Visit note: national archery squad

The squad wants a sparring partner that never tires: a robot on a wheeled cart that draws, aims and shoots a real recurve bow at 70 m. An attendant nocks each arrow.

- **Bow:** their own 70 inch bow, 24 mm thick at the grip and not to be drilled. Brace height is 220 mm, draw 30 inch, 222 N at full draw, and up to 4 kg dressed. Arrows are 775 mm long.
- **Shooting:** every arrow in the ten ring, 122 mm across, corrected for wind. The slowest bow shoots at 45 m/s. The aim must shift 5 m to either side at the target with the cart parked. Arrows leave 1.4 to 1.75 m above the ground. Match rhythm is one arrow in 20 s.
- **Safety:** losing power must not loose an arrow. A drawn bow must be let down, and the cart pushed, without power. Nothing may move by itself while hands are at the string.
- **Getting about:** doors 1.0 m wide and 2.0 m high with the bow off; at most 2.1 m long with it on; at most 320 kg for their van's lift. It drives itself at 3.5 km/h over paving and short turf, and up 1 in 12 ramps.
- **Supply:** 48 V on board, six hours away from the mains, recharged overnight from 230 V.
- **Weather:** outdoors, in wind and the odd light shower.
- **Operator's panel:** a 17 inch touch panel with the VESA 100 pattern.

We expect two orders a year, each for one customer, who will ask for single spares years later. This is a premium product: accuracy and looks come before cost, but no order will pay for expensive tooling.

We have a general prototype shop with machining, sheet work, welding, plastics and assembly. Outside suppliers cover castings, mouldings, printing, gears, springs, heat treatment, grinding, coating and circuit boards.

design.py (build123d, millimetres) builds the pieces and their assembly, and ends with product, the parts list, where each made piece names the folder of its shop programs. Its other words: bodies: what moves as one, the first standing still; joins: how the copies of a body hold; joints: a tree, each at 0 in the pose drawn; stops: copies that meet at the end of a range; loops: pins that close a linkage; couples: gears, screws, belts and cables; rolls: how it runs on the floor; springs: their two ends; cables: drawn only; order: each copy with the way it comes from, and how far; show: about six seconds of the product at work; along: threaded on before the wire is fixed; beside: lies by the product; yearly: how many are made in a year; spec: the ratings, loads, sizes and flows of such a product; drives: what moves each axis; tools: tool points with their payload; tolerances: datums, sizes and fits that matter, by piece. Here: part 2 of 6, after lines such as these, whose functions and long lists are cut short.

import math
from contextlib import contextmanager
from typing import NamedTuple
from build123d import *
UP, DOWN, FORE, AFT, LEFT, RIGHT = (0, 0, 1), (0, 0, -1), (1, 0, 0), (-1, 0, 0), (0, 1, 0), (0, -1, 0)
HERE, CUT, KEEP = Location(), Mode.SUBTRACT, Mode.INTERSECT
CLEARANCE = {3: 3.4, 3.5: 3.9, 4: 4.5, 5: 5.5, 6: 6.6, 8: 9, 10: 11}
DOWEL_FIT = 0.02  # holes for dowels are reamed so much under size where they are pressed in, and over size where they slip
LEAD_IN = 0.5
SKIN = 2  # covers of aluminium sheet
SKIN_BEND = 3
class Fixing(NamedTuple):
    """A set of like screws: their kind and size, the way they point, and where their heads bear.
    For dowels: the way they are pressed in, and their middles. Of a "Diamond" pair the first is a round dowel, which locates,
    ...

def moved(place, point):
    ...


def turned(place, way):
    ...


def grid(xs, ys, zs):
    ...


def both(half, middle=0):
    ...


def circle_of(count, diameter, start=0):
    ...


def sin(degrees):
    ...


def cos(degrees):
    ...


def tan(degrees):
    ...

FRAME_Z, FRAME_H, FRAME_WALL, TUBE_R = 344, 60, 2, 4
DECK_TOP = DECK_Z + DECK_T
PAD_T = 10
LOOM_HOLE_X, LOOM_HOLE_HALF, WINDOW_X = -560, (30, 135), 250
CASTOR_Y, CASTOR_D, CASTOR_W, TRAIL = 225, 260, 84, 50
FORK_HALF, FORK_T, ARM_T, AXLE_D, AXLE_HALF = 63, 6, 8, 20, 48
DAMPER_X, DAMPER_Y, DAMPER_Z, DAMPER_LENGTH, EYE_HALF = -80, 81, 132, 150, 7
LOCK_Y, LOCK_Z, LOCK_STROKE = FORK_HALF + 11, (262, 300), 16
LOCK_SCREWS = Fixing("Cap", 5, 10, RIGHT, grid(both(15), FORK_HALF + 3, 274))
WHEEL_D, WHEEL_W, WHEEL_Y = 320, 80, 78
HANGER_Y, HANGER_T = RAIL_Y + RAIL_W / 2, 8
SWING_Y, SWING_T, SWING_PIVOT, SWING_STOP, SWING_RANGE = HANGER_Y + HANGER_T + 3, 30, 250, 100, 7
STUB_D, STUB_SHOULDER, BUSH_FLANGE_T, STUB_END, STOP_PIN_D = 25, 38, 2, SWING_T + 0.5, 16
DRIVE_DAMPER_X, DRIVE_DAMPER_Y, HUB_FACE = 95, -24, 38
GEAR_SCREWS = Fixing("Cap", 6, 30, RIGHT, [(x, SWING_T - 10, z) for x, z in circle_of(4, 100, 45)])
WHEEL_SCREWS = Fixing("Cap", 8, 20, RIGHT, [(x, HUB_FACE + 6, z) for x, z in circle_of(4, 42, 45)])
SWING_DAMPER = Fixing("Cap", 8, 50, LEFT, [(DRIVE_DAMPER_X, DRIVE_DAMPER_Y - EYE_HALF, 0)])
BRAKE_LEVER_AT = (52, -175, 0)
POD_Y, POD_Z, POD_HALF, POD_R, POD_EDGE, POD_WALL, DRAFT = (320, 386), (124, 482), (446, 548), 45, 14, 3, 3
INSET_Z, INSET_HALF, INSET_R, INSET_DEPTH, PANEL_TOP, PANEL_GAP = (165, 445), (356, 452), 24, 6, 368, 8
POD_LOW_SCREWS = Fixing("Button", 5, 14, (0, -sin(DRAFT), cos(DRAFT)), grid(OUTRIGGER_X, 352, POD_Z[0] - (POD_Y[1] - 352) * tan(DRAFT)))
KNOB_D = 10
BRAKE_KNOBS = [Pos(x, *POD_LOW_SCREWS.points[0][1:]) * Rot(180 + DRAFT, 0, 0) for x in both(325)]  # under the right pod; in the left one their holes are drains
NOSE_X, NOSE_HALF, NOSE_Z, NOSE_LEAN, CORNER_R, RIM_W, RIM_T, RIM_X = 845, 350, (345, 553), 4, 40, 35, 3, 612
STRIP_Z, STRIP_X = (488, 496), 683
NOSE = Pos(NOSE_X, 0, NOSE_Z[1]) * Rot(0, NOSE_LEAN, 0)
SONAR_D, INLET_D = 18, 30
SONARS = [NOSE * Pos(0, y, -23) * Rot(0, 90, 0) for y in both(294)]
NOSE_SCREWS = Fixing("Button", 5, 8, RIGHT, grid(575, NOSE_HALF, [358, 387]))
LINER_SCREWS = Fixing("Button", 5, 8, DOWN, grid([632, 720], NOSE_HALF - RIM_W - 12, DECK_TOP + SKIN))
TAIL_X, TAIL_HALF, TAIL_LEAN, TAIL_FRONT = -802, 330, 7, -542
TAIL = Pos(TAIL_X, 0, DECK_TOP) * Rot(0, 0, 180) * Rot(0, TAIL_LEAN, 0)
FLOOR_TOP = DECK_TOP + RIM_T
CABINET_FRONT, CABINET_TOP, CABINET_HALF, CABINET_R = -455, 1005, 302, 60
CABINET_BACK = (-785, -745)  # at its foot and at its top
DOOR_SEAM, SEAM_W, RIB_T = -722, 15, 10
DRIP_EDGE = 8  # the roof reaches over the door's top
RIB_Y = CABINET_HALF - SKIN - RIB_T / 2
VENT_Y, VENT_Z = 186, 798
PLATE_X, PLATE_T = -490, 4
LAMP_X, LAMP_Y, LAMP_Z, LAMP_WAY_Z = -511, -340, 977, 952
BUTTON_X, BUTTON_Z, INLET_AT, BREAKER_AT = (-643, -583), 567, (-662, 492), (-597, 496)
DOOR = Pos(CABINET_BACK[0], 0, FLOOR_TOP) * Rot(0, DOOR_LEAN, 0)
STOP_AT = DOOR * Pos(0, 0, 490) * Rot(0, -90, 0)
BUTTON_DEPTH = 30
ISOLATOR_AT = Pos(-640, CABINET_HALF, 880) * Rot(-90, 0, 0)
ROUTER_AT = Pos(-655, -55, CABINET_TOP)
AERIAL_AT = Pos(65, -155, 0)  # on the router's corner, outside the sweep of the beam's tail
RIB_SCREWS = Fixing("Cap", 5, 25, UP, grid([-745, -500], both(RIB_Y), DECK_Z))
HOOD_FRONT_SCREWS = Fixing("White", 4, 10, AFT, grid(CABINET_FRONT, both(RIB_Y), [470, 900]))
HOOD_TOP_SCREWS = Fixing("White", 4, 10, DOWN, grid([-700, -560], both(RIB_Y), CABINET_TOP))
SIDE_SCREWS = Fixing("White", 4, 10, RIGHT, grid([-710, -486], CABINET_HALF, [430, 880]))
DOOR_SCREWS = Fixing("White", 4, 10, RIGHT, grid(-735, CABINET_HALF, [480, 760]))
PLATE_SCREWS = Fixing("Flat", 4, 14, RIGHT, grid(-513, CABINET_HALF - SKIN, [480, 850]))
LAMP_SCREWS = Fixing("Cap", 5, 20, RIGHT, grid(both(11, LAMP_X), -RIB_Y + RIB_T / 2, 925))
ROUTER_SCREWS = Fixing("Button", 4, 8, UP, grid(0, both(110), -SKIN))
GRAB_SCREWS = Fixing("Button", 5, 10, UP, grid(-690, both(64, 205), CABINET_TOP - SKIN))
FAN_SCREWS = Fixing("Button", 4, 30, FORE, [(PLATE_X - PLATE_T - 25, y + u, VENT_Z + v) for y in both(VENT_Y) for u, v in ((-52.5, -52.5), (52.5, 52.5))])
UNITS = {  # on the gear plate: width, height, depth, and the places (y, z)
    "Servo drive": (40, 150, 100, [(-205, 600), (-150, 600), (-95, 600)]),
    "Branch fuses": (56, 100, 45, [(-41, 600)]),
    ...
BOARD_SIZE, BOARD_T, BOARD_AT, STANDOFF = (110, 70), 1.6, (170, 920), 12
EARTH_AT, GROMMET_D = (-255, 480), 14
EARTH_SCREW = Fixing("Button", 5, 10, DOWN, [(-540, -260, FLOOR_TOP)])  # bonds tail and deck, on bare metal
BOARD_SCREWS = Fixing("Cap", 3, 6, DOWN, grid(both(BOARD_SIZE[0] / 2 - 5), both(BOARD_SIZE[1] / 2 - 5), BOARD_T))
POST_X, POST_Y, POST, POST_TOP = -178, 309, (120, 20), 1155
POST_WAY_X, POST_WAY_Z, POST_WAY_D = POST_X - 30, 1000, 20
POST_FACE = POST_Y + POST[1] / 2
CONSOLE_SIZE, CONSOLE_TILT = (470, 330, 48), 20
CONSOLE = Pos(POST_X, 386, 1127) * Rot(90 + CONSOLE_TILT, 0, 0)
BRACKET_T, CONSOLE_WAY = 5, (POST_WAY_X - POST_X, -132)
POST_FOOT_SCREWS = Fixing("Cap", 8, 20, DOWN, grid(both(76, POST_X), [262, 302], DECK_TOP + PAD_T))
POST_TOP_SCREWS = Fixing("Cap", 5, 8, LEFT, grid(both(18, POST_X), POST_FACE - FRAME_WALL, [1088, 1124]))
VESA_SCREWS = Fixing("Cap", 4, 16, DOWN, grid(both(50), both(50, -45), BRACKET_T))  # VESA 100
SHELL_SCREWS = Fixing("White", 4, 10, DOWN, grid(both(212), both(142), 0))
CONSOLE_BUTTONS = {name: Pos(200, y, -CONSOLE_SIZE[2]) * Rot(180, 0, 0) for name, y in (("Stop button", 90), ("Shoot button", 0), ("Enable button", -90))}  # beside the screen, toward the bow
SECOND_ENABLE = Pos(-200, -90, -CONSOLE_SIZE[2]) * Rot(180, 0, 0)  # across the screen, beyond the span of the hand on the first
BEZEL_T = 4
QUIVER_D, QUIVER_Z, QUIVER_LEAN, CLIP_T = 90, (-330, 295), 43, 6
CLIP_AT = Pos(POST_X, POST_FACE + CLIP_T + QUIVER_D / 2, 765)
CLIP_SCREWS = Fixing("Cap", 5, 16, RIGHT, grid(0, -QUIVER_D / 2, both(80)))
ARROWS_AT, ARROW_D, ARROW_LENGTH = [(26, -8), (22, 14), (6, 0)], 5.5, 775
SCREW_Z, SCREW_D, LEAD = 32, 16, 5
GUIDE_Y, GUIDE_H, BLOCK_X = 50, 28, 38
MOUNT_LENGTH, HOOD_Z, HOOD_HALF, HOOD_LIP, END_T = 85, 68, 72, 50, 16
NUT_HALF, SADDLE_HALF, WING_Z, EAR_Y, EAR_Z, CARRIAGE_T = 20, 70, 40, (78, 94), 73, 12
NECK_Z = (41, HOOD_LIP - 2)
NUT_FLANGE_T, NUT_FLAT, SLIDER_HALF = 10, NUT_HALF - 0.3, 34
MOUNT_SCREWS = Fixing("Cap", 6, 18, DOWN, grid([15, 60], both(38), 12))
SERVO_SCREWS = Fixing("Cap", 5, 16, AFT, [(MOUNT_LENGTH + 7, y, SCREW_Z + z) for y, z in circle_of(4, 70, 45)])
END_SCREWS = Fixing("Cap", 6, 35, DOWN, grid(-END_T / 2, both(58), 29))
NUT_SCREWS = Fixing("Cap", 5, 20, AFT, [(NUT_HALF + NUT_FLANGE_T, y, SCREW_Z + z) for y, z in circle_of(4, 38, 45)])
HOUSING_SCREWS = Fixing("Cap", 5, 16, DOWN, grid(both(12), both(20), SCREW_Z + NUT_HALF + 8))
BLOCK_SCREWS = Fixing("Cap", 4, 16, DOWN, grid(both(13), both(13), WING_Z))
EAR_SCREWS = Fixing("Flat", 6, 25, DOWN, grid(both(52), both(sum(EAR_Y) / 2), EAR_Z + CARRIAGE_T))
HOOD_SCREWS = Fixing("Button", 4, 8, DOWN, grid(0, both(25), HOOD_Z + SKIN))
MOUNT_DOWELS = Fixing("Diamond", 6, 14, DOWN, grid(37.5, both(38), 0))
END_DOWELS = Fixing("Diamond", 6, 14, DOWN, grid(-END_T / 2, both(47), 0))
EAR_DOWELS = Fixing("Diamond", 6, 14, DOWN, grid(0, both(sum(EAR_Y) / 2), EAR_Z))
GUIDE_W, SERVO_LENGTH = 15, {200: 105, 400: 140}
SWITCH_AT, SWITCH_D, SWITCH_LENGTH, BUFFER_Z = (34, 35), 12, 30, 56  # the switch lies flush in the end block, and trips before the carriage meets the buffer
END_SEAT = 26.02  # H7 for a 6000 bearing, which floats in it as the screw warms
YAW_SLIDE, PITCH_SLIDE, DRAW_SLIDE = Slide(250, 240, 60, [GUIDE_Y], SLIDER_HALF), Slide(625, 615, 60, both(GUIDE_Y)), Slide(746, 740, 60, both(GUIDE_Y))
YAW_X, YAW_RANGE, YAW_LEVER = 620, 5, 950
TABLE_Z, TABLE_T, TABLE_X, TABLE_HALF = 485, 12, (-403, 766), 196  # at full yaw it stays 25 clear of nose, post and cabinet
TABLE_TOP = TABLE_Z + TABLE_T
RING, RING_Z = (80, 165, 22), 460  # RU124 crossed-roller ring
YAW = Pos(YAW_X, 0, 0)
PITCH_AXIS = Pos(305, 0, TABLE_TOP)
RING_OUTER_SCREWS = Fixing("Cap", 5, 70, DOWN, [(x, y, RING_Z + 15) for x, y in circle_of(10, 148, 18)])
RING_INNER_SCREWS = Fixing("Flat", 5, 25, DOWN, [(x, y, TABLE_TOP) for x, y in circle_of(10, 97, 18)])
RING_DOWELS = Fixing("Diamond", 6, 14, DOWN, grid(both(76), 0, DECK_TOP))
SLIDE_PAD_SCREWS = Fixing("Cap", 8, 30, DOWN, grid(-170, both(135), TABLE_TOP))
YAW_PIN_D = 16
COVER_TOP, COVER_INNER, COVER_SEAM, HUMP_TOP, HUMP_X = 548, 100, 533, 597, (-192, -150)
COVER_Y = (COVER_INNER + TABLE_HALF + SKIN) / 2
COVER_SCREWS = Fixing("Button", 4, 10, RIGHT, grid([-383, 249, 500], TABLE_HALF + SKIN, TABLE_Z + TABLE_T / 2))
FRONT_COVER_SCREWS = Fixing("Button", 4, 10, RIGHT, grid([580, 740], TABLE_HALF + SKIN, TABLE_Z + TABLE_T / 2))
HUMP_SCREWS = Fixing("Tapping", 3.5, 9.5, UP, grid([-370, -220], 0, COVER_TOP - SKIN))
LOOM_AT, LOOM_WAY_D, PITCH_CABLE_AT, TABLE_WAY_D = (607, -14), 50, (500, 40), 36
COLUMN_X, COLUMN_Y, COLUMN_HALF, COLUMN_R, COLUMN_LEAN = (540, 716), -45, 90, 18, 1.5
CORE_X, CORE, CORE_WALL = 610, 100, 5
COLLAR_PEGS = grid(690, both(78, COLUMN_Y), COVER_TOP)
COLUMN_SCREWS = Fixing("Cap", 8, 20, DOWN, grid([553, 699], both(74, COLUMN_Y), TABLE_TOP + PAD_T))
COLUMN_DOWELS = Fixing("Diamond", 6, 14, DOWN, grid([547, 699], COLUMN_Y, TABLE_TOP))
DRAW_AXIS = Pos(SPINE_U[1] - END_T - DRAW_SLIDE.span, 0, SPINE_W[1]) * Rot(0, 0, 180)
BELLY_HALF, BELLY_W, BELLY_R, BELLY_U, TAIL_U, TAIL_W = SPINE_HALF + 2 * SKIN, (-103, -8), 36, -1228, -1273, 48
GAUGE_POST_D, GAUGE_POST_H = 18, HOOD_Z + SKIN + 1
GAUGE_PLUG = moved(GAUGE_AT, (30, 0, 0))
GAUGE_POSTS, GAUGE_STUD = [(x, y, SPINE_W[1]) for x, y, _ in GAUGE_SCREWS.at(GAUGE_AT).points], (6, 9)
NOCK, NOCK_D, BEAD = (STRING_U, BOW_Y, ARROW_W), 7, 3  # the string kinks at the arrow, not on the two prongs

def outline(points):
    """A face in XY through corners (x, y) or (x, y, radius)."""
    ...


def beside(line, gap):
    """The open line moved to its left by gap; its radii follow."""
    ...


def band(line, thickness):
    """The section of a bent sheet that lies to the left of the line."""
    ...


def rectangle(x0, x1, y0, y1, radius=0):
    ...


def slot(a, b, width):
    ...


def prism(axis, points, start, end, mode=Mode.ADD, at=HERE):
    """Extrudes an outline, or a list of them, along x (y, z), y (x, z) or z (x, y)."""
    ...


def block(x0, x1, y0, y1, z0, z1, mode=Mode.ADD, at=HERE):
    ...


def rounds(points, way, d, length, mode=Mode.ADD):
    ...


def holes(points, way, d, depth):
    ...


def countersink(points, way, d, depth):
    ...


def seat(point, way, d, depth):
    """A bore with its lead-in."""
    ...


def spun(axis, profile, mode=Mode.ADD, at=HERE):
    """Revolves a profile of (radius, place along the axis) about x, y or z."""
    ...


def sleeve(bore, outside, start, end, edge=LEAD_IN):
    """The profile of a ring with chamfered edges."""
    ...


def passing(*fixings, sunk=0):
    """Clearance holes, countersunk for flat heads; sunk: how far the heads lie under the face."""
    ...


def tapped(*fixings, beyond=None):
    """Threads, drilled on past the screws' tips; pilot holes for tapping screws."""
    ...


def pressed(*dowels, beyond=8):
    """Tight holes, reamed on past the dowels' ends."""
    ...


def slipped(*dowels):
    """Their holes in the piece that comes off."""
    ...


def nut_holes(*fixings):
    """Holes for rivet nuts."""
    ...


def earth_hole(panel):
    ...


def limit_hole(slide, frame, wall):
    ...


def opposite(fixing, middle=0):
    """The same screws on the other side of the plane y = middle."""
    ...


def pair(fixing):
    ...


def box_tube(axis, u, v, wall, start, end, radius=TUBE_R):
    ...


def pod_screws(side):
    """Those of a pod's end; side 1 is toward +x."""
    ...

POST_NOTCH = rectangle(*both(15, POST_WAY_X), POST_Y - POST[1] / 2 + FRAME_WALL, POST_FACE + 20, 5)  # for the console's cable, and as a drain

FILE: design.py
def tyre(outside, inside, width):
    r, half = outside / 2, width / 2
    tread = [q for y in (-0.4 * half, 0, 0.4 * half) for q in ((r, y - 2), (r - 3, y - 1.5), (r - 3, y + 1.5), (r, y + 2))]
    with BuildPart() as p:
        spun("y", [(inside / 2, 8 - half), (inside / 2 + 10, -half, 5), (r, -half, 22), *tread, (r, half, 22), (inside / 2 + 10, half, 5), (inside / 2, half - 8)])
    return p.part


def make_castor_tyre():
    return tyre(CASTOR_D, 180, CASTOR_W)


def make_castor_rim():
    side = [(AXLE_D / 2 + 0.03, AXLE_HALF - 0.2), (17, AXLE_HALF - 0.2), (24, 22, 8), (74, 10, 10), (83, 36), (90, 36)]
    with BuildPart() as p:
        spun("y", side + [(q[0], -q[1], *q[2:]) for q in side[::-1]])
    return p.part


def damper(low_reach, high_reach, sleeves):
    """A coil-over damper along z, at ride height. Its eyes turn on distance sleeves that reach toward -y, drawn as one with it"""
    coils = [q for k in range(5) for q in ((9, 29 + 15 * k), (18, 29 + 15 * k, 2.9), (18, 35 + 15 * k, 2.9), (9, 35 + 15 * k))]
    with BuildPart() as p:
        spun("z", [(0, 6), (5, 6), (5, 17), (17, 17), (17, 23), (9, 23), *coils, (9, 102), (18, 102), (18, 109), (12, 109), (12, 136), (5, 138), (5, DAMPER_LENGTH - 6), (0, DAMPER_LENGTH - 6)])
        for z, reach in ((0, low_reach), (DAMPER_LENGTH, high_reach)):
            rounds((0, EYE_HALF, z), RIGHT, 20, 2 * EYE_HALF)
            rounds((0, 0, z), RIGHT, sleeves, reach)
            holes((0, EYE_HALF, z), RIGHT, 8.1, reach + EYE_HALF)
    return p.part


def make_castor_damper():
    return damper(DAMPER_Y - AXLE_HALF - ARM_T, DAMPER_Y - FORK_HALF, 14)


def make_drive_damper():
    return damper(-DRIVE_DAMPER_Y, HANGER_Y - SWING_Y - DRIVE_DAMPER_Y, 20)


def make_swivel_lock():
    with BuildPart() as p:
        block(-21, 21, FORK_HALF, FORK_HALF + 3, LOCK_Z[0], 286)
        block(-8, 8, FORK_HALF + 3, LOCK_Y + 9, *LOCK_Z)
        holes((0, LOCK_Y, LOCK_Z[0]), UP, 10.05, LOCK_Z[1] - LOCK_Z[0])
        passing(LOCK_SCREWS)
    return p.part


def make_lock_pin():
    foot, collar, tip = LOCK_Z[0] - LOCK_STROKE, LOCK_Z[1], FRAME_Z - 2 - LOCK_STROKE
    with BuildPart() as p:
        spun("z", [(0, foot), (5, foot), (5, collar), (7, collar), (7, collar + 3), (5, collar + 3), (5, tip - 2), (4, tip), (0, tip)], at=Pos(0, LOCK_Y, 0))
    return p.part


def make_lock_lever():
    top = LOCK_Z[0] - LOCK_STROKE
    with BuildPart() as p:
        prism("x", [(LOCK_Y - 6, top), (LOCK_Y + 6, top), (LOCK_Y + 15, 195, 4), (LOCK_Y + 3, 193, 4)], -7, 7)
    return p.part


def make_swing_arm():
    with BuildPart() as p:
        prism("y", [(-52, -52, 16), (52, -52, 30), (SWING_PIVOT + 29, -27, 24), (SWING_PIVOT + 29, 27, 24), (52, 52, 30), (-52, 52, 16)], 0, SWING_T)
        prism("y", [(174, -16, 9), (220, -12, 9), (220, 12, 9), (174, 16, 9)], 0, SWING_T, CUT)
        seat((0, 0, 0), LEFT, 70, SWING_T)
        seat((SWING_PIVOT, 0, 0), LEFT, 32, SWING_T)
        seat((SWING_PIVOT - SWING_STOP, 0, 0), LEFT, STOP_PIN_D - DOWEL_FIT, SWING_T)
        passing(GEAR_SCREWS, sunk=10)
        tapped(SWING_DAMPER, beyond=SWING_T)
    return p.part


def bush(bore, outside, flange, flange_t, length):
    """A flanged bronze bush along z, from the flange's seat."""
    with BuildPart() as p:
        spun("z", [(bore / 2, -flange_t), (flange / 2, -flange_t), (flange / 2, 0), (outside / 2, 0), (outside / 2, length), (bore / 2, length)])
    return p.part


def make_gearmotor():
    with BuildPart() as p:
        prism("y", rectangle(-45, 45, -45, 45, 6), -20, 0)
        spun("y", [(0, -182), (38, -182), (40, -180), (40, -80), (44, -78), (44, -20), (0, -20)])
        rounds((0, 0, 0), LEFT, 69.95, 5)
        holes((0, 5, 0), RIGHT, 60.1, 25)
        block(-14, 14, -168, -133, 36, 54)  # plug
        block(30, BRAKE_LEVER_AT[0], *both(5, BRAKE_LEVER_AT[1]), -8, 8)  # the brake's release lever
        tapped(GEAR_SCREWS)
    return p.part


def make_gearmotor_flange():
    with BuildPart() as p:
        spun("y", [(0, -19.9), (30, -19.9), (30, HUB_FACE), (10, HUB_FACE), (10, HUB_FACE + 4), (0, HUB_FACE + 4)])
        tapped(WHEEL_SCREWS)
    return p.part


def make_drive_tyre():
    return tyre(WHEEL_D, 200, WHEEL_W)


def make_drive_rim():
    a, b = both(WHEEL_W / 2 - 6, WHEEL_Y)
    with BuildPart() as p:
        spun("y", [(10.05, HUB_FACE), (40, HUB_FACE), (90, a + 14), (92, a), (100, a), (100, b), (92, b), (88, a + 22), (39, HUB_FACE + 6), (10.05, HUB_FACE + 6)])
        passing(WHEEL_SCREWS)
    return p.part


# ---------------------------------------------------------------- pods, nose and tail
def trapezium(half, z, radius, inset=0):
    """A pod's outline, wider at the top, moved in by inset."""
    slope = (half[1] - half[0]) / (z[1] - z[0])
    low, high = (h - inset * math.hypot(1, slope) + way * inset * slope for h, way in zip(half, (1, -1)))
    return [(x, v, radius - inset) for x, v in ((-low, z[0] + inset), (low, z[0] + inset), (high, z[1] - inset), (-high, z[1] - inset))]


def pod_form(wall, back=POD_Y[0]):
    """The pod's outside, or with a wall the room in it, from the plane y = back outward."""
    face = POD_Y[1] - wall
    section = lambda y, points: outline(points).moved(Pos(0, y, 0) * Plane.XZ.location)
    with BuildPart() as p:
        loft([section(y, trapezium(POD_HALF, POD_Z, POD_R, wall / cos(DRAFT) - (POD_Y[1] - y) * tan(DRAFT))) for y in (back, face)], ruled=True)
        fillet(p.edges().group_by(Axis.Y)[-1], POD_EDGE - wall)
        loft([section(face - depth, trapezium(INSET_HALF, INSET_Z, INSET_R, depth - 3 - wall * tan(22.5))) for depth in (INSET_DEPTH, 0)], ruled=True, mode=CUT)
        fillet(p.faces().filter_by(Plane.XZ).sort_by(Axis.Y)[-1].inner_wires()[0].edges(), 7 - wall)
    return p.part


def make_pod():
    outside, room = pod_form(0), pod_form(POD_WALL, POD_Y[0] - 1)
    with BuildPart() as p:
        add(outside)
        add(room, mode=CUT)
        passing(*pod_screws(1), *pod_screws(-1))
        holes([moved(knob, (0, 0, 1)) for knob in BRAKE_KNOBS], POD_LOW_SCREWS.way, KNOB_D + 0.5, 2 * POD_WALL)
    return p.part


def make_brake_knob():
    """Pulled and turned, it holds a wheel's brake open by a Bowden cable, so that the cart can be pushed without power."""
    with BuildPart() as p:
        spun("z", [(0, -16), (KNOB_D / 2, -16), (KNOB_D / 2, 0), (9, 0), (9, 3), (4, 3), (4, 12), (11, 15, 1), (11, 24, 3), (0, 24)])
    return p.part


def make_pod_window():
    with BuildPart() as p:
        prism("y", trapezium(INSET_HALF, INSET_Z, INSET_R, 3.5), POD_Y[1] - INSET_DEPTH, POD_Y[1] - 3)
    return p.part


def make_pod_panel():
    top = PANEL_TOP + PANEL_GAP
    half = INSET_HALF[0] + (INSET_HALF[1] - INSET_HALF[0]) * (top - INSET_Z[0]) / (INSET_Z[1] - INSET_Z[0])
    with BuildPart() as p:
        prism("y", trapezium((INSET_HALF[0], half), (INSET_Z[0], top), INSET_R, PANEL_GAP), POD_Y[1] - 3, POD_Y[1])
    return p.part


def wrap(reach, half, radius):
    """A U in plan, closed at x = 0 and open toward -x."""
    return [(-reach, -half), (0, -half, radius), (0, half, radius), (-reach, half)]


def make_nose_skirt():
    with BuildPart() as p:
        prism("z", band(wrap(400, NOSE_HALF, CORNER_R), SKIN), -260, 40, at=NOSE)
        prism("y", [(528, NOSE_Z[0]), (900, NOSE_Z[0]), (900, NOSE_Z[1]), (RIM_X - 8, NOSE_Z[1]), (590, 535)], -400, 400, KEEP)
        for side in both(1):  # a bridge in the middle holds the blank together
            block(STRIP_X, 900, side * SKIN, side * 400, *STRIP_Z, CUT)
        holes([s.position for s in SONARS], turned(NOSE, AFT), SONAR_D + 0.4, SKIN)
        passing(*pair(NOSE_SCREWS))
    return p.part


def make_light_strip():
    with BuildPart() as p:
        prism("z", band(beside(wrap(400, NOSE_HALF, CORNER_R), SKIN), 3), -260, 40, at=NOSE)
        block(STRIP_X - 6, 900, -400, 400, STRIP_Z[0] - 5, STRIP_Z[1] + 5, KEEP)
    return p.part


def make_nose_rim():
    reach = NOSE_X - RIM_X
    with BuildPart() as p:
        prism("z", wrap(reach, NOSE_HALF, CORNER_R) + [(min(q[0], -RIM_W), *q[1:]) for q in wrap(reach, NOSE_HALF - RIM_W, 6)[::-1]], 0, RIM_T, at=Pos(NOSE_X, 0, NOSE_Z[1]))
    return p.part


def make_nose_liner():
    """Screwed to the deck by two feet. The rim slides over it and rests on it, so that it carries whoever leans there."""
    front, half, r = NOSE_X - RIM_W + SKIN, NOSE_HALF - RIM_W + SKIN, SKIN + SKIN_BEND
    with BuildPart() as p:
        prism("z", band(wrap(front - RIM_X, half, 6 + SKIN), SKIN), DECK_TOP + r + 3, NOSE_Z[1], at=Pos(front, 0, 0))
        for side in both(1):
            prism("x", [(side * q[0], *q[1:]) for q in band([(half - 24, DECK_TOP), (half, DECK_TOP, r), (half, DECK_TOP + 20)], SKIN)], RIM_X, 740)
        passing(*pair(LINER_SCREWS))
    return p.part


def make_sonar():
    with BuildPart() as p:
        spun("z", [(0, -20), (8, -20), (SONAR_D / 2, -19), (SONAR_D / 2, 0), (11, 0), (10.5, 1.5), (0, 1.5)])
    return p.part


def make_tail_skirt():
    with BuildPart() as p:
        prism("z", band(wrap(320, TAIL_HALF, CORNER_R), SKIN), -170, 50, at=TAIL)
        prism("y", [(TAIL_FRONT, DECK_TOP), (-850, DECK_TOP), (-850, 300), (-724, 300, 6), (-712, 340, 6), (TAIL_FRONT + 20, 340)], -400, 400, KEEP)
    return p.part


def loom_hole(more):
    return rectangle(*both(LOOM_HOLE_HALF[0] + more, LOOM_HOLE_X), *both(LOOM_HOLE_HALF[1] + more), 12 + more)


def make_cabinet_floor():
    half = [(TAIL_X, TAIL_HALF, CORNER_R), (TAIL_FRONT, TAIL_HALF), (TAIL_FRONT, CABINET_HALF), (CABINET_FRONT, CABINET_HALF)]
    with BuildPart() as p:
        prism("z", half + [(q[0], -q[1], *q[2:]) for q in half[::-1]], DECK_TOP, FLOOR_TOP)
        prism("z", loom_hole(0), DECK_TOP, FLOOR_TOP, CUT)
        prism("z", [slot((-746, y), (-708, y), 7) for y in range(-196, 197, 14)], DECK_TOP, FLOOR_TOP, CUT)  # air outlet and drain, out of the rain
        passing(RIB_SCREWS, EARTH_SCREW)
    return p.part


def make_cable_entry():
    """Keeps fingers and spray out of the cabinet. Its lips close round each cable, but are drawn open to the thickest"""
    with BuildPart() as p:
        prism("z", loom_hole(4), FLOOR_TOP, FLOOR_TOP + 6)
        prism("z", loom_hole(0), DECK_TOP, FLOOR_TOP)
        prism("z", loom_hole(1.5), DECK_TOP - 3, DECK_TOP)
        prism("z", loom_hole(-4), DECK_TOP - 3, FLOOR_TOP + 4, CUT)
        prism("z", slot(*((LOOM_HOLE_X, y) for y in both(LOOM_HOLE_HALF[1] - 10)), 12.4), FLOOR_TOP, FLOOR_TOP + 6, CUT)
    return p.part


# ---------------------------------------------------------------- cabinet
def make_cabinet_rib():
    front, top = CABINET_FRONT - SKIN, CABINET_TOP - SKIN
    here = Pos(0, -RIB_Y, 0)
    with BuildPart() as p:
        prism("y", [(CABINET_BACK[0] + 10, FLOOR_TOP), (front, FLOOR_TOP), (front, top, CABINET_R - SKIN), (CABINET_BACK[1] + 10, top)], *both(RIB_T / 2))
        prism("y", rectangle(-698, -533, 456, 937, 15), *both(RIB_T / 2), CUT)  # what is left backs the side panel's slits against rain
        holes((LAMP_X, -RIB_T / 2, LAMP_WAY_Z), LEFT, 12, RIB_T)
        passing(opposite(LAMP_SCREWS).at(here))
        holes([(x, -RIB_T / 2, z) for x, _, z in PLATE_SCREWS.points], LEFT, CLEARANCE[PLATE_SCREWS.d], RIB_T)
        for way in (-1, 1):  # one rib serves both sides
            countersink([(x, -way * RIB_T / 2, z) for x, _, z in PLATE_SCREWS.points], (0, way, 0), 9.2, 2.7)
        tapped(*(f.at(here) for f in (RIB_SCREWS, HOOD_FRONT_SCREWS, HOOD_TOP_SCREWS, SIDE_SCREWS, DOOR_SCREWS)))
    return p.part


def rosette(centre, scale=1):
    """Three rings of short radial slots."""
    rings = ((12, 27, 0), (18, 43, 10), (24, 59, 0))
    return [slot(*((centre[0] + scale * r * cos(a), centre[1] + scale * r * sin(a)) for r in (radius - 3.5, radius + 3.5)), 5) for count, radius, start in rings for a in (start + 360 * k / count for k in range(count))]


def make_cabinet_hood():
    with BuildPart() as p:
        prism("y", band([(CABINET_FRONT, FLOOR_TOP), (CABINET_FRONT, CABINET_TOP, CABINET_R), (CABINET_BACK[1] - DRIP_EDGE, CABINET_TOP)], SKIN), -CABINET_HALF, CABINET_HALF)
        prism("x", [s for y in both(VENT_Y) for s in rosette((y, VENT_Z))], CABINET_FRONT - SKIN, CABINET_FRONT, CUT)
        holes(moved(ROUTER_AT, (0, 0, 0)), DOWN, 20, SKIN)
        earth_hole("Cabinet hood")
        passing(HOOD_FRONT_SCREWS, HOOD_TOP_SCREWS, ROUTER_SCREWS.at(ROUTER_AT), GRAB_SCREWS)
    return p.part


def cabinet_side():
    """The left panel's blank, with its two slits."""
    front, top, y = CABINET_FRONT - SKIN - SEAM_W, CABINET_TOP - SKIN, (CABINET_HALF - SKIN, CABINET_HALF)
    with BuildPart() as p:
        prism("y", [(DOOR_SEAM, FLOOR_TOP), (front, FLOOR_TOP), (front, top, CABINET_R), (DOOR_SEAM, top)], *y)
        prism("y", [slot((DOOR_SEAM + 10, z), (-606, z), 8) for z in (446, 947)], *y, CUT)
        passing(SIDE_SCREWS)
    return p.part


def make_left_side():
    blank = cabinet_side()
    with BuildPart() as p:
        add(blank)
        holes(ISOLATOR_AT.position, RIGHT, INLET_D + 0.4, SKIN)
        earth_hole("Left side")
    return p.part


def make_right_side():
    blank, y = mirror(cabinet_side(), Plane.XZ), -CABINET_HALF
    with BuildPart() as p:
        add(blank)
        holes(grid(BUTTON_X, y, BUTTON_Z), LEFT, 22.4, SKIN)
        holes((INLET_AT[0], y, INLET_AT[1]), LEFT, INLET_D + 0.4, SKIN)
        earth_hole("Right side")
        prism("y", rectangle(*both(9, BREAKER_AT[0]), *both(17, BREAKER_AT[1])), y, y + SKIN, CUT)
        holes((LAMP_X, y, LAMP_WAY_Z), LEFT, 28, SKIN)
        passing(LAMP_SCREWS)
    return p.part


def make_switch_plate():
    with BuildPart() as p:
        prism("y", rectangle(-670, CABINET_FRONT - SKIN - SEAM_W, 533, 597, 3), -CABINET_HALF - SKIN, -CABINET_HALF)
        holes(grid(BUTTON_X, -CABINET_HALF, BUTTON_Z), RIGHT, 22.4, SKIN)
    return p.part


def make_cabinet_door():
    here = DOOR * Rot(0, 0, 180)
    with BuildPart() as p:
        prism("z", band(wrap(90, CABINET_HALF, SKIN + SKIN_BEND), SKIN), -20, 620, at=here)
        block(-800, DOOR_SEAM - 1, -400, 400, FLOOR_TOP + 0.5, CABINET_TOP - SKIN - 0.5, KEEP)
        holes(STOP_AT.position, turned(STOP_AT, DOWN), 22.4, SKIN)
        earth_hole("Cabinet door")
        passing(*pair(DOOR_SCREWS))
    return p.part


def on_plate(y, z):
    """A place on the gear plate's rear face, with +z toward the door."""
    return Plane((PLATE_X - PLATE_T, y, z), x_dir=RIGHT, z_dir=AFT).location


def unit_screws(name):
    """Through the unit's two tabs, from the door's side."""
    return Fixing("Button", 4, 6, DOWN, grid(0, both(UNITS[name][1] / 2 + 7), 2))


def make_gear_plate():
    half = RIB_Y - RIB_T / 2
    with BuildPart() as p:
        prism("z", band(wrap(38, half, 5 + PLATE_T), PLATE_T), 450, 880, at=Pos(PLATE_X, 0, 0))
        block(PLATE_X - PLATE_T, PLATE_X, -half + 20, half - 20, 880, 990)
        holes(grid(PLATE_X, both(VENT_Y), VENT_Z), AFT, 114, PLATE_T)
        holes((PLATE_X, *EARTH_AT), AFT, 4 - DOWEL_FIT, PLATE_T)
        holes(BOARD_SCREWS.at(on_plate(*BOARD_AT)).points, FORE, 4.2, 2 * BOARD_T + PLATE_T)
        tapped(*pair(PLATE_SCREWS), FAN_SCREWS, *(unit_screws(name).at(on_plate(*place)) for name, unit in UNITS.items() for place in unit[3]))
    return p.part


def unit(name):
    """A boxed electric unit with a terminal strip on its front."""
    width, height, depth, _ = UNITS[name]
    with BuildPart() as p:
        prism("z", rectangle(*both(width / 2), *both(height / 2), 3), 0, depth)
        block(*both(width / 2 - 5), -height / 2 + 5, -height / 2 + 25, depth, depth + 10)
        prism("z", rectangle(-8, 8, *both(height / 2 + 13), 3), 0, 2)
        passing(unit_screws(name))
    return p.part


def make_fan():
    with BuildPart() as p:
        prism("x", rectangle(-60, 60, -60, 60, 6), 0, 25)
        holes((0, 0, 0), FORE, 114, 25)
        rounds((0, 0, 0), FORE, 44, 25)
        prism("x", [slot(a, (-a[0], -a[1]), 5) for a in circle_of(4, 116, 45)[:2]], 0, 4)
        holes(grid(0, both(52.5), both(52.5)), FORE, CLEARANCE[4], 25)
    return p.part


def make_board():
    with BuildPart() as p:
        prism("z", rectangle(*both(BOARD_SIZE[0] / 2), *both(BOARD_SIZE[1] / 2), 2), 0, BOARD_T)
        holes(BOARD_SCREWS.points, DOWN, 3.2, BOARD_T)
    return p.part


def button(head, height):
    """A 22 mm panel switch; the panel's face is at z = 0."""
    with BuildPart() as p:
        spun("z", [(0, -BUTTON_DEPTH), (9.5, -BUTTON_DEPTH), (9.5, -16), (11, -16), (11, 0), (14, 0), (14, 3), (10, 4), (10, height - 6), (head / 2, height - 6), (head / 2, height, 2), (0, height)])
    return p.part


def panel_nut(d):
    with BuildPart() as p:
        spun("z", sleeve(d, d + 7, -5, 0))
    return p.part


def make_inlet():
    with BuildPart() as p:
        spun("z", [(0, -30), (14, -30), (INLET_D / 2, -29), (INLET_D / 2, 0), (21, 0), (21, 3), (11, 3), (11, -18), (0, -18)])
    return p.part


def make_isolator():
    with BuildPart() as p:
        spun("z", [(0, -45), (14, -45), (14, -21), (INLET_D / 2, -20), (INLET_D / 2, 0), (27, 0), (27, 8, 3), (0, 8)])
        prism("z", slot((-18, 0), (18, 0), 12), 8, 26)
    return p.part


def make_mains_plug():
    with BuildPart() as p:
        spun("z", [(0, -18), (11, -18), (11, 3), (19, 3), (19, 26, 6), (8, 32), (6, 46), (0, 46)])
    return p.part


def make_breaker():
    with BuildPart() as p:
        block(-9, 9, -17, 17, -38, 0)
        block(-12, 12, -22, 22, 0, 2)
        prism("x", [(-17.4, -SKIN), (17.4, -SKIN), (17, -10), (-17, -10)], -4, 4)  # its two spring catches
        prism("x", [(-14, 2), (14, 2), (14, 8), (0, 4), (-14, 3)], -7, 7)
    return p.part


def make_lamp_bracket():
    y = -CABINET_HALF
    with BuildPart() as p:
        prism("x", [(y, LAMP_Z), (LAMP_Y - 24, LAMP_Z, 8), (LAMP_Y - 24, LAMP_Z - 40, 14), (y - 8, LAMP_Z - 80, 8), (y, LAMP_Z - 80)], *both(28, LAMP_X))
        holes((LAMP_X, LAMP_Y, LAMP_Z), DOWN, 16, 36)
        holes((LAMP_X, y, LAMP_WAY_Z), RIGHT, 10, y - LAMP_Y)
        tapped(LAMP_SCREWS)
    return p.part


def make_stack_light():
    with BuildPart() as p:
        spun("z", [(4, -16), (8, -16), (8, 0), (11, 0), (11, 262), (15, 273), (23, 273), (23, 395), (12, 395), (12, 509), (23, 509), (23, 524, 3), (0, 524), (0, 280), (4, 280)])
    return p.part


def make_lamp_tier():
    with BuildPart() as p:
        spun("z", sleeve(24, 46, 0, 38, 1))
    return p.part


def make_router():
    with BuildPart() as p:
        prism("z", rectangle(-80, 80, -165, 165, 10), 0, 17)
        spun("z", [(0, 17), (7, 17), (7, 40), (5, 165, 3), (0, 165)], at=AERIAL_AT)
        tapped(ROUTER_SCREWS)
    return p.part


def handle(pitch, height, width, screw):
    """A bow handle along y that stands on z = 0."""
    a = pitch / 2 + 7
    with BuildPart() as p:
        prism("x", band([(a, 0), (a, height - 8, 16), (0, height + 2, 300), (-a, height - 8, 16), (-a, 0)], 14), *both(width / 2))
        holes(grid(0, both(pitch / 2), 0), UP, screw, 12)
    return p.part


def make_reel():
    with BuildPart() as p:
        spun("z", [(0, 0), (185, 0, 10), (185, 48, 18), (0, 48)])
        prism("z", rectangle(-140, 140, -130, 130, 55), 48, 92, at=Rot(0, 0, 20))
        fillet(p.edges().group_by(Axis.Z)[-1], 12)
        spun("z", rectangle(182, 188, 12, 18, 2.9))  # the case's piping
    return p.part


# ---------------------------------------------------------------- console and quiver
def make_post():
    with BuildPart() as p:
        box_tube("z", both(POST[0] / 2, POST_X), both(POST[1] / 2, POST_Y), FRAME_WALL, DECK_TOP + PAD_T, POST_TOP)
        holes((POST_WAY_X, POST_FACE, POST_WAY_Z), RIGHT, POST_WAY_D, 2 * FRAME_WALL)
        passing(POST_TOP_SCREWS, sunk=POST[1])
        nut_holes(CLIP_SCREWS.at(CLIP_AT))
    return p.part

def make_post_foot():
    with BuildPart() as p:
        prism("z", rectangle(*both(92, POST_X), 246, POST_FACE, 8), DECK_TOP, DECK_TOP + PAD_T)
        prism("z", POST_NOTCH, DECK_TOP, DECK_TOP + PAD_T, CUT)
        passing(POST_FOOT_SCREWS)
    return p.part


def make_post_plug():  # the ribs that grip the tube are left off
    with BuildPart() as p:
        prism("z", rectangle(*both(POST[0] / 2), *both(POST[1] / 2), TUBE_R), 0, 3)
        prism("z", rectangle(*both(POST[0] / 2 - FRAME_WALL), *both(POST[1] / 2 - FRAME_WALL), TUBE_R - FRAME_WALL), -12, 0)
    return p.part


def make_console_bracket():
    knee, foot = (moved(CONSOLE, (0, y, 0))[1:] for y in (20, -110))
    with BuildPart() as p:
        prism("x", band([foot, (*knee, 5 + BRACKET_T), (POST_FACE, knee[1], 5 + BRACKET_T), (POST_FACE, 1078)], BRACKET_T), *both(62, POST_X))
        for x in both(62, POST_X):  # the leg on the post is narrow, to let a key reach the console's screws
            block(x - 28, x + 28, POST_FACE - 1, POST_FACE + 28, 1000, 1200, CUT)
        passing(VESA_SCREWS.at(CONSOLE))
        tapped(POST_TOP_SCREWS)
    return p.part


def console_form(wall, depth=CONSOLE_SIZE[2]):
    """The console shell's outside, or with a wall the room in it."""
    grow = lambda z: -z * tan(DRAFT) - wall / cos(DRAFT) - 2
    with BuildPart() as p:
        loft([outline(rectangle(*both(CONSOLE_SIZE[0] / 2 + grow(z)), *both(CONSOLE_SIZE[1] / 2 + grow(z)), 30 + grow(z))).moved(Pos(0, 0, z)) for z in (-depth, -wall)], ruled=True)
        fillet(p.edges().group_by(Axis.Z)[-1], 12 - wall)
    return p.part


def make_console_shell():
    outside, room = console_form(0), console_form(POD_WALL, CONSOLE_SIZE[2] + 1)
    with BuildPart() as p:
        add(outside)
        add(room, mode=CUT)
        holes([(x + u, 8 + v, 0) for x in both(128) for u, v in circle_of(10, 26) + circle_of(16, 44)], DOWN, 4.5, POD_WALL)
        holes((*CONSOLE_WAY, 0), DOWN, 16, POD_WALL)
        passing(VESA_SCREWS, SHELL_SCREWS)
    return p.part


def make_touch_screen():
    face = -CONSOLE_SIZE[2]
    with BuildPart() as p:
        prism("z", rectangle(*both(CONSOLE_SIZE[0] / 2 - 5), *both(CONSOLE_SIZE[1] / 2 - 5), 26), face, face + BEZEL_T)
        prism("z", rectangle(*both(177.5), -115, 130, 10), face + BEZEL_T, -POD_WALL)
        rounds([(x, y, face) for x, y, _ in SHELL_SCREWS.points], UP, 10, -face - POD_WALL)
        holes([place.position for place in (*CONSOLE_BUTTONS.values(), SECOND_ENABLE)], UP, 22.4, BEZEL_T)
        tapped(VESA_SCREWS, SHELL_SCREWS)
    return p.part


def make_quiver_tube():
    with BuildPart() as p:
        rounds((0, 0, QUIVER_Z[0]), UP, QUIVER_D, QUIVER_Z[1] - QUIVER_Z[0])
        holes((0, 0, QUIVER_Z[0]), UP, QUIVER_D - 4, QUIVER_Z[1] - QUIVER_Z[0])
    return p.part


def make_quiver_clip():
    lean, r = Rot(0, QUIVER_LEAN, 0), QUIVER_D / 2
    with BuildPart() as p:
        prism("y", rectangle(-30, 30, -92, 92, 12), -r - CLIP_T, -r)
        prism("z", [(-r - 5, r + 5, r + 5), (-r - 5, -20, 30), (-20, -r - 2), (20, -r - 2), (r + 5, -20, 30), (r + 5, r + 5, r + 5)], -22, 22, at=lean)
        holes(moved(lean, (0, 0, -120)), turned(lean, UP), QUIVER_D + 0.3, 240)
        passing(CLIP_SCREWS)
    return p.part


def make_quiver_cuff():
    r = QUIVER_D / 2
    with BuildPart() as p:
        spun("z", [(r + 0.15, -66), (r + 3, -66, 1), (r + 3, 5, 2.4), (r - 3, 5, 2.4), (r - 3, 0), (r + 0.15, 0)])
    return p.part


def make_quiver_plug():  # the ribs that grip the tube are left off
    r = QUIVER_D / 2
    with BuildPart() as p:
        spun("z", [(0, -3), (r, -3, 2), (r, 0), (r - 2, 0), (r - 2, 10), (r - 5, 10), (r - 5, 0), (0, 0)])
    return p.part


def make_quiver_foam():
    with BuildPart() as p:
        rounds((0, 0, 0), UP, QUIVER_D - 4, 25)
        holes([(*a, 0) for a in ARROWS_AT], UP, ARROW_D, 25)
    return p.part


def make_arrow():
    with BuildPart() as p:
        spun("z", [(0, 0), (ARROW_D / 2, 8), (ARROW_D / 2, ARROW_LENGTH - 15), (0, ARROW_LENGTH - 15)])
    return p.part


def make_fletching():
    end = Pos(0, 0, ARROW_LENGTH - 15)
    with BuildPart() as p:
        spun("z", [(0, 15), (NOCK_D / 2, 15), (NOCK_D / 2, 0), (3.2, 0), (3.2, -70), (ARROW_D / 2, -70), (ARROW_D / 2, 0), (0, 0)], at=end)
        for k in range(3):
            prism("y", [(3, -65), (12, -30, 15), (10, -15), (3, -13)], -0.4, 0.4, at=end * Rot(0, 0, 120 * k + 30))
    return p.part


# ---------------------------------------------------------------- screw slides
def make_motor_mount():
    with BuildPart() as p:
        block(0, MOUNT_LENGTH, -32, 32, 0, HOOD_Z)
        block(0, MOUNT_LENGTH - 10, -45, 45, 0, 12)
        holes((0, 0, SCREW_Z), FORE, 28, 30)
        holes((25, 0, SCREW_Z), FORE, 38, MOUNT_LENGTH - 25)
        holes((MOUNT_LENGTH, 0, SCREW_Z), AFT, 50, 5)
        block(32, 74, -14, 14, SCREW_Z, HOOD_Z, CUT)
        passing(MOUNT_SCREWS)
        slipped(MOUNT_DOWELS)
        tapped(SERVO_SCREWS, HOOD_SCREWS.at(Pos(12, 0, 0)))
    return p.part


def make_mount_spindle():
    with BuildPart() as p:
        spun("x", [(6, 0), (13.95, 0), (13.95, 25.05), (16, 25.05), (16, 33), (6, 33)])
    return p.part


def ball_screw(span):
    with BuildPart() as p:
        spun("x", [(0, -span - 9), (4.5, -span - 9), (5, -span - 8.5), (5, -span), (6.5, -span), (SCREW_D / 2, -span + 1.5), (SCREW_D / 2, 0), (6, 0), (6, 36), (5, 36), (5, 51.5), (4.5, 52), (0, 52)])
    return p.part


def make_ball_nut():
    with BuildPart() as p:
        rounds((NUT_HALF, 0, SCREW_Z), FORE, 48, NUT_FLANGE_T)
        block(-50, 50, -50, 50, *both(NUT_FLAT, SCREW_Z), KEEP)
        rounds((NUT_HALF, 0, SCREW_Z), AFT, 27.95, 32)
        holes((-50, 0, SCREW_Z), FORE, SCREW_D + 0.1, 100)
        passing(NUT_SCREWS)
    return p.part


def make_nut_housing():
    with BuildPart() as p:
        block(-NUT_HALF, NUT_HALF, -26, 26, *both(NUT_HALF, SCREW_Z))
        seat((NUT_HALF, 0, SCREW_Z), AFT, 28, 2 * NUT_HALF)
        tapped(NUT_SCREWS, HOUSING_SCREWS, beyond=3)
    return p.part


def make_coupling():
    with BuildPart() as p:
        spun("x", [(5, 37), (15, 37), (15, 48), (13, 48), (13, 61), (15, 61), (15, 72), (7, 72), (7, 54), (5, 54)])
    return p.part


def servo(length):
    """A 60 mm flange servo: pilot 50, four screws on a 70 circle."""
    x = MOUNT_LENGTH
    with BuildPart() as p:
        prism("x", rectangle(-30, 30, *both(30, SCREW_Z), 3), x, x + 7)
        prism("x", [(y, SCREW_Z + z) for y, z in ((30, -12), (30, 12), (12, 30), (-12, 30), (-30, 12), (-30, -12), (-12, -30), (12, -30))], x + 7, x + length)
        rounds((x, 0, SCREW_Z), AFT, 49.95, 3)
        holes((x - 3, 0, SCREW_Z), FORE, 14.1, 43)
        block(x + length - 45, x + length - 15, 30, 42, *both(10, SCREW_Z))  # keyed socket for power, brake and encoder
        passing(SERVO_SCREWS)
    return p.part


def make_servo_shaft():
    with BuildPart() as p:
        rounds((MOUNT_LENGTH - 30, 0, 0), FORE, 14, 69.9)
    return p.part


def make_let_down_lever():
    """The hand release of the draw servo's brake; it reaches out through the beam's left slot and springs back.
    While it is held, the string pulls the carriage toward home, slowed by the unpowered drive's dynamic braking.
    Friction stops it short of brace; the hand crank for the rest is still missing."""
    x = MOUNT_LENGTH + SERVO_LENGTH[200] - 20
    with BuildPart() as p:
        block(*both(8, x), -36, -30, SCREW_Z - 8, NECK_Z[1] - 1)
        prism("z", slot((x, -38), (x, -108), 12), NECK_Z[0] + 1, NECK_Z[1] - 1)
    return p.part


def make_end_block():
    half = HOOD_HALF - SKIN - 1
    with BuildPart() as p:
        prism("x", [(-half, 0), (half, 0), (half, 29), (47, 29, 5), (47, HOOD_Z, 2), (-47, HOOD_Z, 2), (-47, 29, 5), (-half, 29)], -END_T, 0)
        seat((0, 0, SCREW_Z), AFT, END_SEAT, 9)
        holes((0, 0, SCREW_Z), AFT, 20, END_T)
        holes((0, *SWITCH_AT), AFT, SWITCH_D, END_T)
        passing(END_SCREWS)
        slipped(END_DOWELS)
        tapped(HOOD_SCREWS.at(Pos(-END_T / 2, 0, 0)))
    return p.part


def proximity_switch(d):
    with BuildPart() as p:
        spun("z", [(0, 0), (d / 2, 0), (d / 2, 24), (0.375 * d, 24), (0.375 * d, SWITCH_LENGTH), (0, SWITCH_LENGTH)])
    return p.part


def rail(slide):
    """A size 15 profile rail."""
    half = [(GUIDE_W / 2 - waist, z) for waist, z in ((0, 0), (0, 5), (2, 7), (2, 10), (0, 12), (0, 15))]
    with BuildPart() as p:
        prism("x", half + [(-y, z) for y, z in half[::-1]], *both(slide.rail / 2))
        passing(slide.rail_screws(), sunk=6)
    return p.part


def make_guide_block():
    half = [(7.55, 4), (7.55, 5.03), (5.55, 7.03), (5.55, 9.97), (7.55, 11.97), (7.55, 15.05)]
    with BuildPart() as p:
        block(-20, 20, -17, 17, 4.3, GUIDE_H)
        block(-30.5, 30.5, -16.5, 16.5, 4.3, GUIDE_H - 1)
        prism("x", half + [(-y, z) for y, z in half[::-1]], -31, 31, CUT)
        tapped(BLOCK_SCREWS, beyond=2)
    return p.part


BLOCK_PLACES = [Pos(*p) for p in grid(both(BLOCK_X), both(GUIDE_Y), 0)]


def make_saddle():
    """Its ears leave the hood by thin necks, so that the beam's slots take no finger."""
    under, (low, high) = SCREW_Z + NUT_HALF, NECK_Z
    half = [(26.5, under), (26.5, GUIDE_H), (73, GUIDE_H), (73, low), (EAR_Y[1], low), (EAR_Y[1], EAR_Z), (EAR_Y[0], EAR_Z), (EAR_Y[0], high), (68, high), (68, WING_Z), (32.5, WING_Z), (32.5, under + 8)]
    with BuildPart() as p:
        prism("x", half + [(-y, z) for y, z in half[::-1]], *both(SADDLE_HALF))
        passing(HOUSING_SCREWS, *(BLOCK_SCREWS.at(b) for b in BLOCK_PLACES))
        tapped(EAR_SCREWS)
        pressed(EAR_DOWELS)
    return p.part


def make_yaw_slider():
    under, top = SCREW_Z + NUT_HALF, HOOD_Z - 2
    with BuildPart() as p:
        prism("x", [(-26, under), (26.5, under), (26.5, GUIDE_H), (68, GUIDE_H), (68, WING_Z), (32.5, WING_Z), (32.5, under + 8), (14, under + 8), (14, top), (-14, top), (-14, under + 8), (-26, under + 8)], *both(SLIDER_HALF))
        seat((0, 0, top), DOWN, YAW_PIN_D - DOWEL_FIT, top - under)
        passing(HOUSING_SCREWS, BLOCK_SCREWS.at(Pos(0, GUIDE_Y, 0)))
    return p.part


def hood(slide, end, half=HOOD_HALF, beyond=4):
    """The cover over a screw slide, from beyond its end block to x = end."""
    r = SKIN + SKIN_BEND
    with BuildPart() as p:
        prism("x", band([(half, HOOD_LIP), (half, HOOD_Z + SKIN, r), (-half, HOOD_Z + SKIN, r), (-half, HOOD_LIP)], SKIN), -slide.span - END_T - beyond, end)
        passing(slide.hood_screws())
    return p.part


def make_yaw_hood():
    """It lies 3 under the table and reaches past the table's sweep both ways, so that no edge closes on a finger. The pin's slot is always under the table."""
    blank = hood(YAW_SLIDE, MOUNT_LENGTH + SERVO_LENGTH[200], 58, 150)
    with BuildPart() as p:
        add(blank)
        prism("z", slot(*((x, 0) for x in both(90, -YAW_SLIDE.span / 2)), YAW_PIN_D + 3), HOOD_Z, HOOD_Z + SKIN, CUT)
    return p.part


def make_pitch_hood():
    return hood(PITCH_SLIDE, MOUNT_LENGTH + 20)


def make_draw_hood():
    blank = hood(DRAW_SLIDE, DRAW_AXIS.position.X - TAIL_U)
    with BuildPart() as p:
        add(blank)
        holes([moved(DRAW_AXIS.inverse(), post) for post in GAUGE_POSTS], UP, GAUGE_POST_D + 2, HOOD_Z + SKIN)
        holes(moved(DRAW_AXIS.inverse(), GAUGE_PLUG), DOWN, 20, 2 * SKIN)
    return p.part


# ---------------------------------------------------------------- yaw ring and table
def make_ring_seat():
    with BuildPart() as p:
        spun("z", [(65, DECK_TOP), (87, DECK_TOP), (87.5, DECK_TOP + LEAD_IN), (87.5, RING_Z + 3), (RING[1] / 2 + LEAD_IN, RING_Z + 3), (RING[1] / 2 + 0.02, RING_Z + 2.5), (RING[1] / 2 + 0.02, RING_Z), (65, RING_Z)])
        passing(RING_OUTER_SCREWS)
        slipped(RING_DOWELS)
    return p.part


def raceway(radius, start, width, rise):
    """Where a bearing's two rings meet; the balls or rollers are drawn as a ridge on the inner ring."""
    middle = start + width / 2
    return [(radius, start), (radius, middle - rise), (radius + rise, middle), (radius, middle + rise), (radius, start + width)]


def make_ring_outer():
    with BuildPart() as p:
        spun("z", [(RING[1] / 2, RING_Z + RING[2]), (RING[1] / 2, RING_Z), *raceway(62, RING_Z, RING[2], 4)])
        passing(RING_OUTER_SCREWS, sunk=8)
    return p.part


def make_ring_inner():
    with BuildPart() as p:
        spun("z", [(RING[0] / 2, RING_Z + RING[2]), (RING[0] / 2, RING_Z), *raceway(61.95, RING_Z, RING[2], 4)])
        tapped(RING_INNER_SCREWS, beyond=RING[2])
    return p.part


def make_ring_hub():
    top, r = RING_Z + RING[2], RING[0] / 2 - 0.02
    with BuildPart() as p:
        spun("z", [(36, top - 5), (r - LEAD_IN, top - 5), (r, top - 4.5), (r, top), (58, top), (58, TABLE_Z), (36, TABLE_Z)])
        passing(RING_INNER_SCREWS._replace(kind="Cap"))
    return p.part


YAW_SLOT = slot((YAW_X - YAW_LEVER - 6, 0), (YAW_X - YAW_LEVER + 2, 0), YAW_PIN_D + 0.04)


def table_blank(stock=0):
    """As the laser cuts it, with stock on both faces."""
    low, high = TABLE_Z - stock, TABLE_TOP + stock
    with BuildPart() as p:
        prism("z", rectangle(*TABLE_X, *both(TABLE_HALF), 8), low, high)
        prism("z", [rectangle(*x, *both(42, y), 20) for x in ((-370, -215), (-125, 160), (190, 450)) for y in both(128)] + [rectangle(-285, 245, -28, 28, 20)], low, high, CUT)
        holes((YAW_X, 0, low), UP, 68, high - low)
        holes((*PITCH_CABLE_AT, low), UP, TABLE_WAY_D, high - low)
    return p.part


def make_table():
    """Milled flat on both faces; the seats of ring, slide and column stay bare."""
    blank = table_blank()
    with BuildPart() as p:
        add(blank)
        prism("z", YAW_SLOT, TABLE_Z, TABLE_TOP, CUT)
        passing(RING_INNER_SCREWS.at(YAW), SLIDE_PAD_SCREWS)
        tapped(COLUMN_SCREWS, *pair(COVER_SCREWS), *pair(FRONT_COVER_SCREWS))
        tapped(*(f.at(PITCH_AXIS) for f in PITCH_SLIDE.seat_screws()), beyond=TABLE_T)
        pressed(COLUMN_DOWELS, *(f.at(PITCH_AXIS) for f in PITCH_SLIDE.seat_dowels()), beyond=2)
        limit_hole(PITCH_SLIDE, PITCH_AXIS, TABLE_T)
    return p.part


def make_slide_pad():
    with BuildPart() as p:
        spun("z", [(0, DECK_TOP + 0.05), (23, DECK_TOP + 0.05), (25, DECK_TOP + 2), (25, TABLE_Z - 1), (24, TABLE_Z), (0, TABLE_Z)])
        tapped(SLIDE_PAD_SCREWS._replace(points=[(0, 0, TABLE_TOP)]))
    return p.part


def table_cover(side):
    """The channel along the table's left (1) or right (-1) edge."""
    outer, r = TABLE_HALF + SKIN, SKIN + SKIN_BEND
    with BuildPart() as p:
        prism("x", [(side * q[0], *q[1:]) for q in band([(outer, TABLE_Z), (outer, COVER_TOP, r), (COVER_INNER, COVER_TOP, r), (COVER_INNER, TABLE_TOP + 1)], SKIN)], TABLE_X[0], COVER_SEAM - 0.5)
        passing(*pair(COVER_SCREWS), HUMP_SCREWS.at(Pos(0, side * COVER_Y, 0)))
    return p.part


def make_left_cover():
    return table_cover(1)


def make_right_cover():
    return table_cover(-1)


def make_front_cover():
    outer, r, end = TABLE_HALF + SKIN, SKIN + SKIN_BEND, TABLE_X[1] + SKIN
    with BuildPart() as p:
        prism("x", band([(outer, TABLE_Z), (outer, COVER_TOP, r), (-outer, COVER_TOP, r), (-outer, TABLE_Z)], SKIN), COVER_SEAM + 0.5, end - r - 3)
        prism("y", band([(end, TABLE_Z), (end, COVER_TOP, r), (end - 20, COVER_TOP)], SKIN), *both(outer - r - 3))
        prism("z", rectangle(COVER_SEAM - 20, CORE_X + 62, *both(62, COLUMN_Y), 8), COVER_TOP - SKIN, COVER_TOP, CUT)
        holes(COLLAR_PEGS, DOWN, 8.4, SKIN)
        passing(*pair(FRONT_COVER_SCREWS))
    return p.part
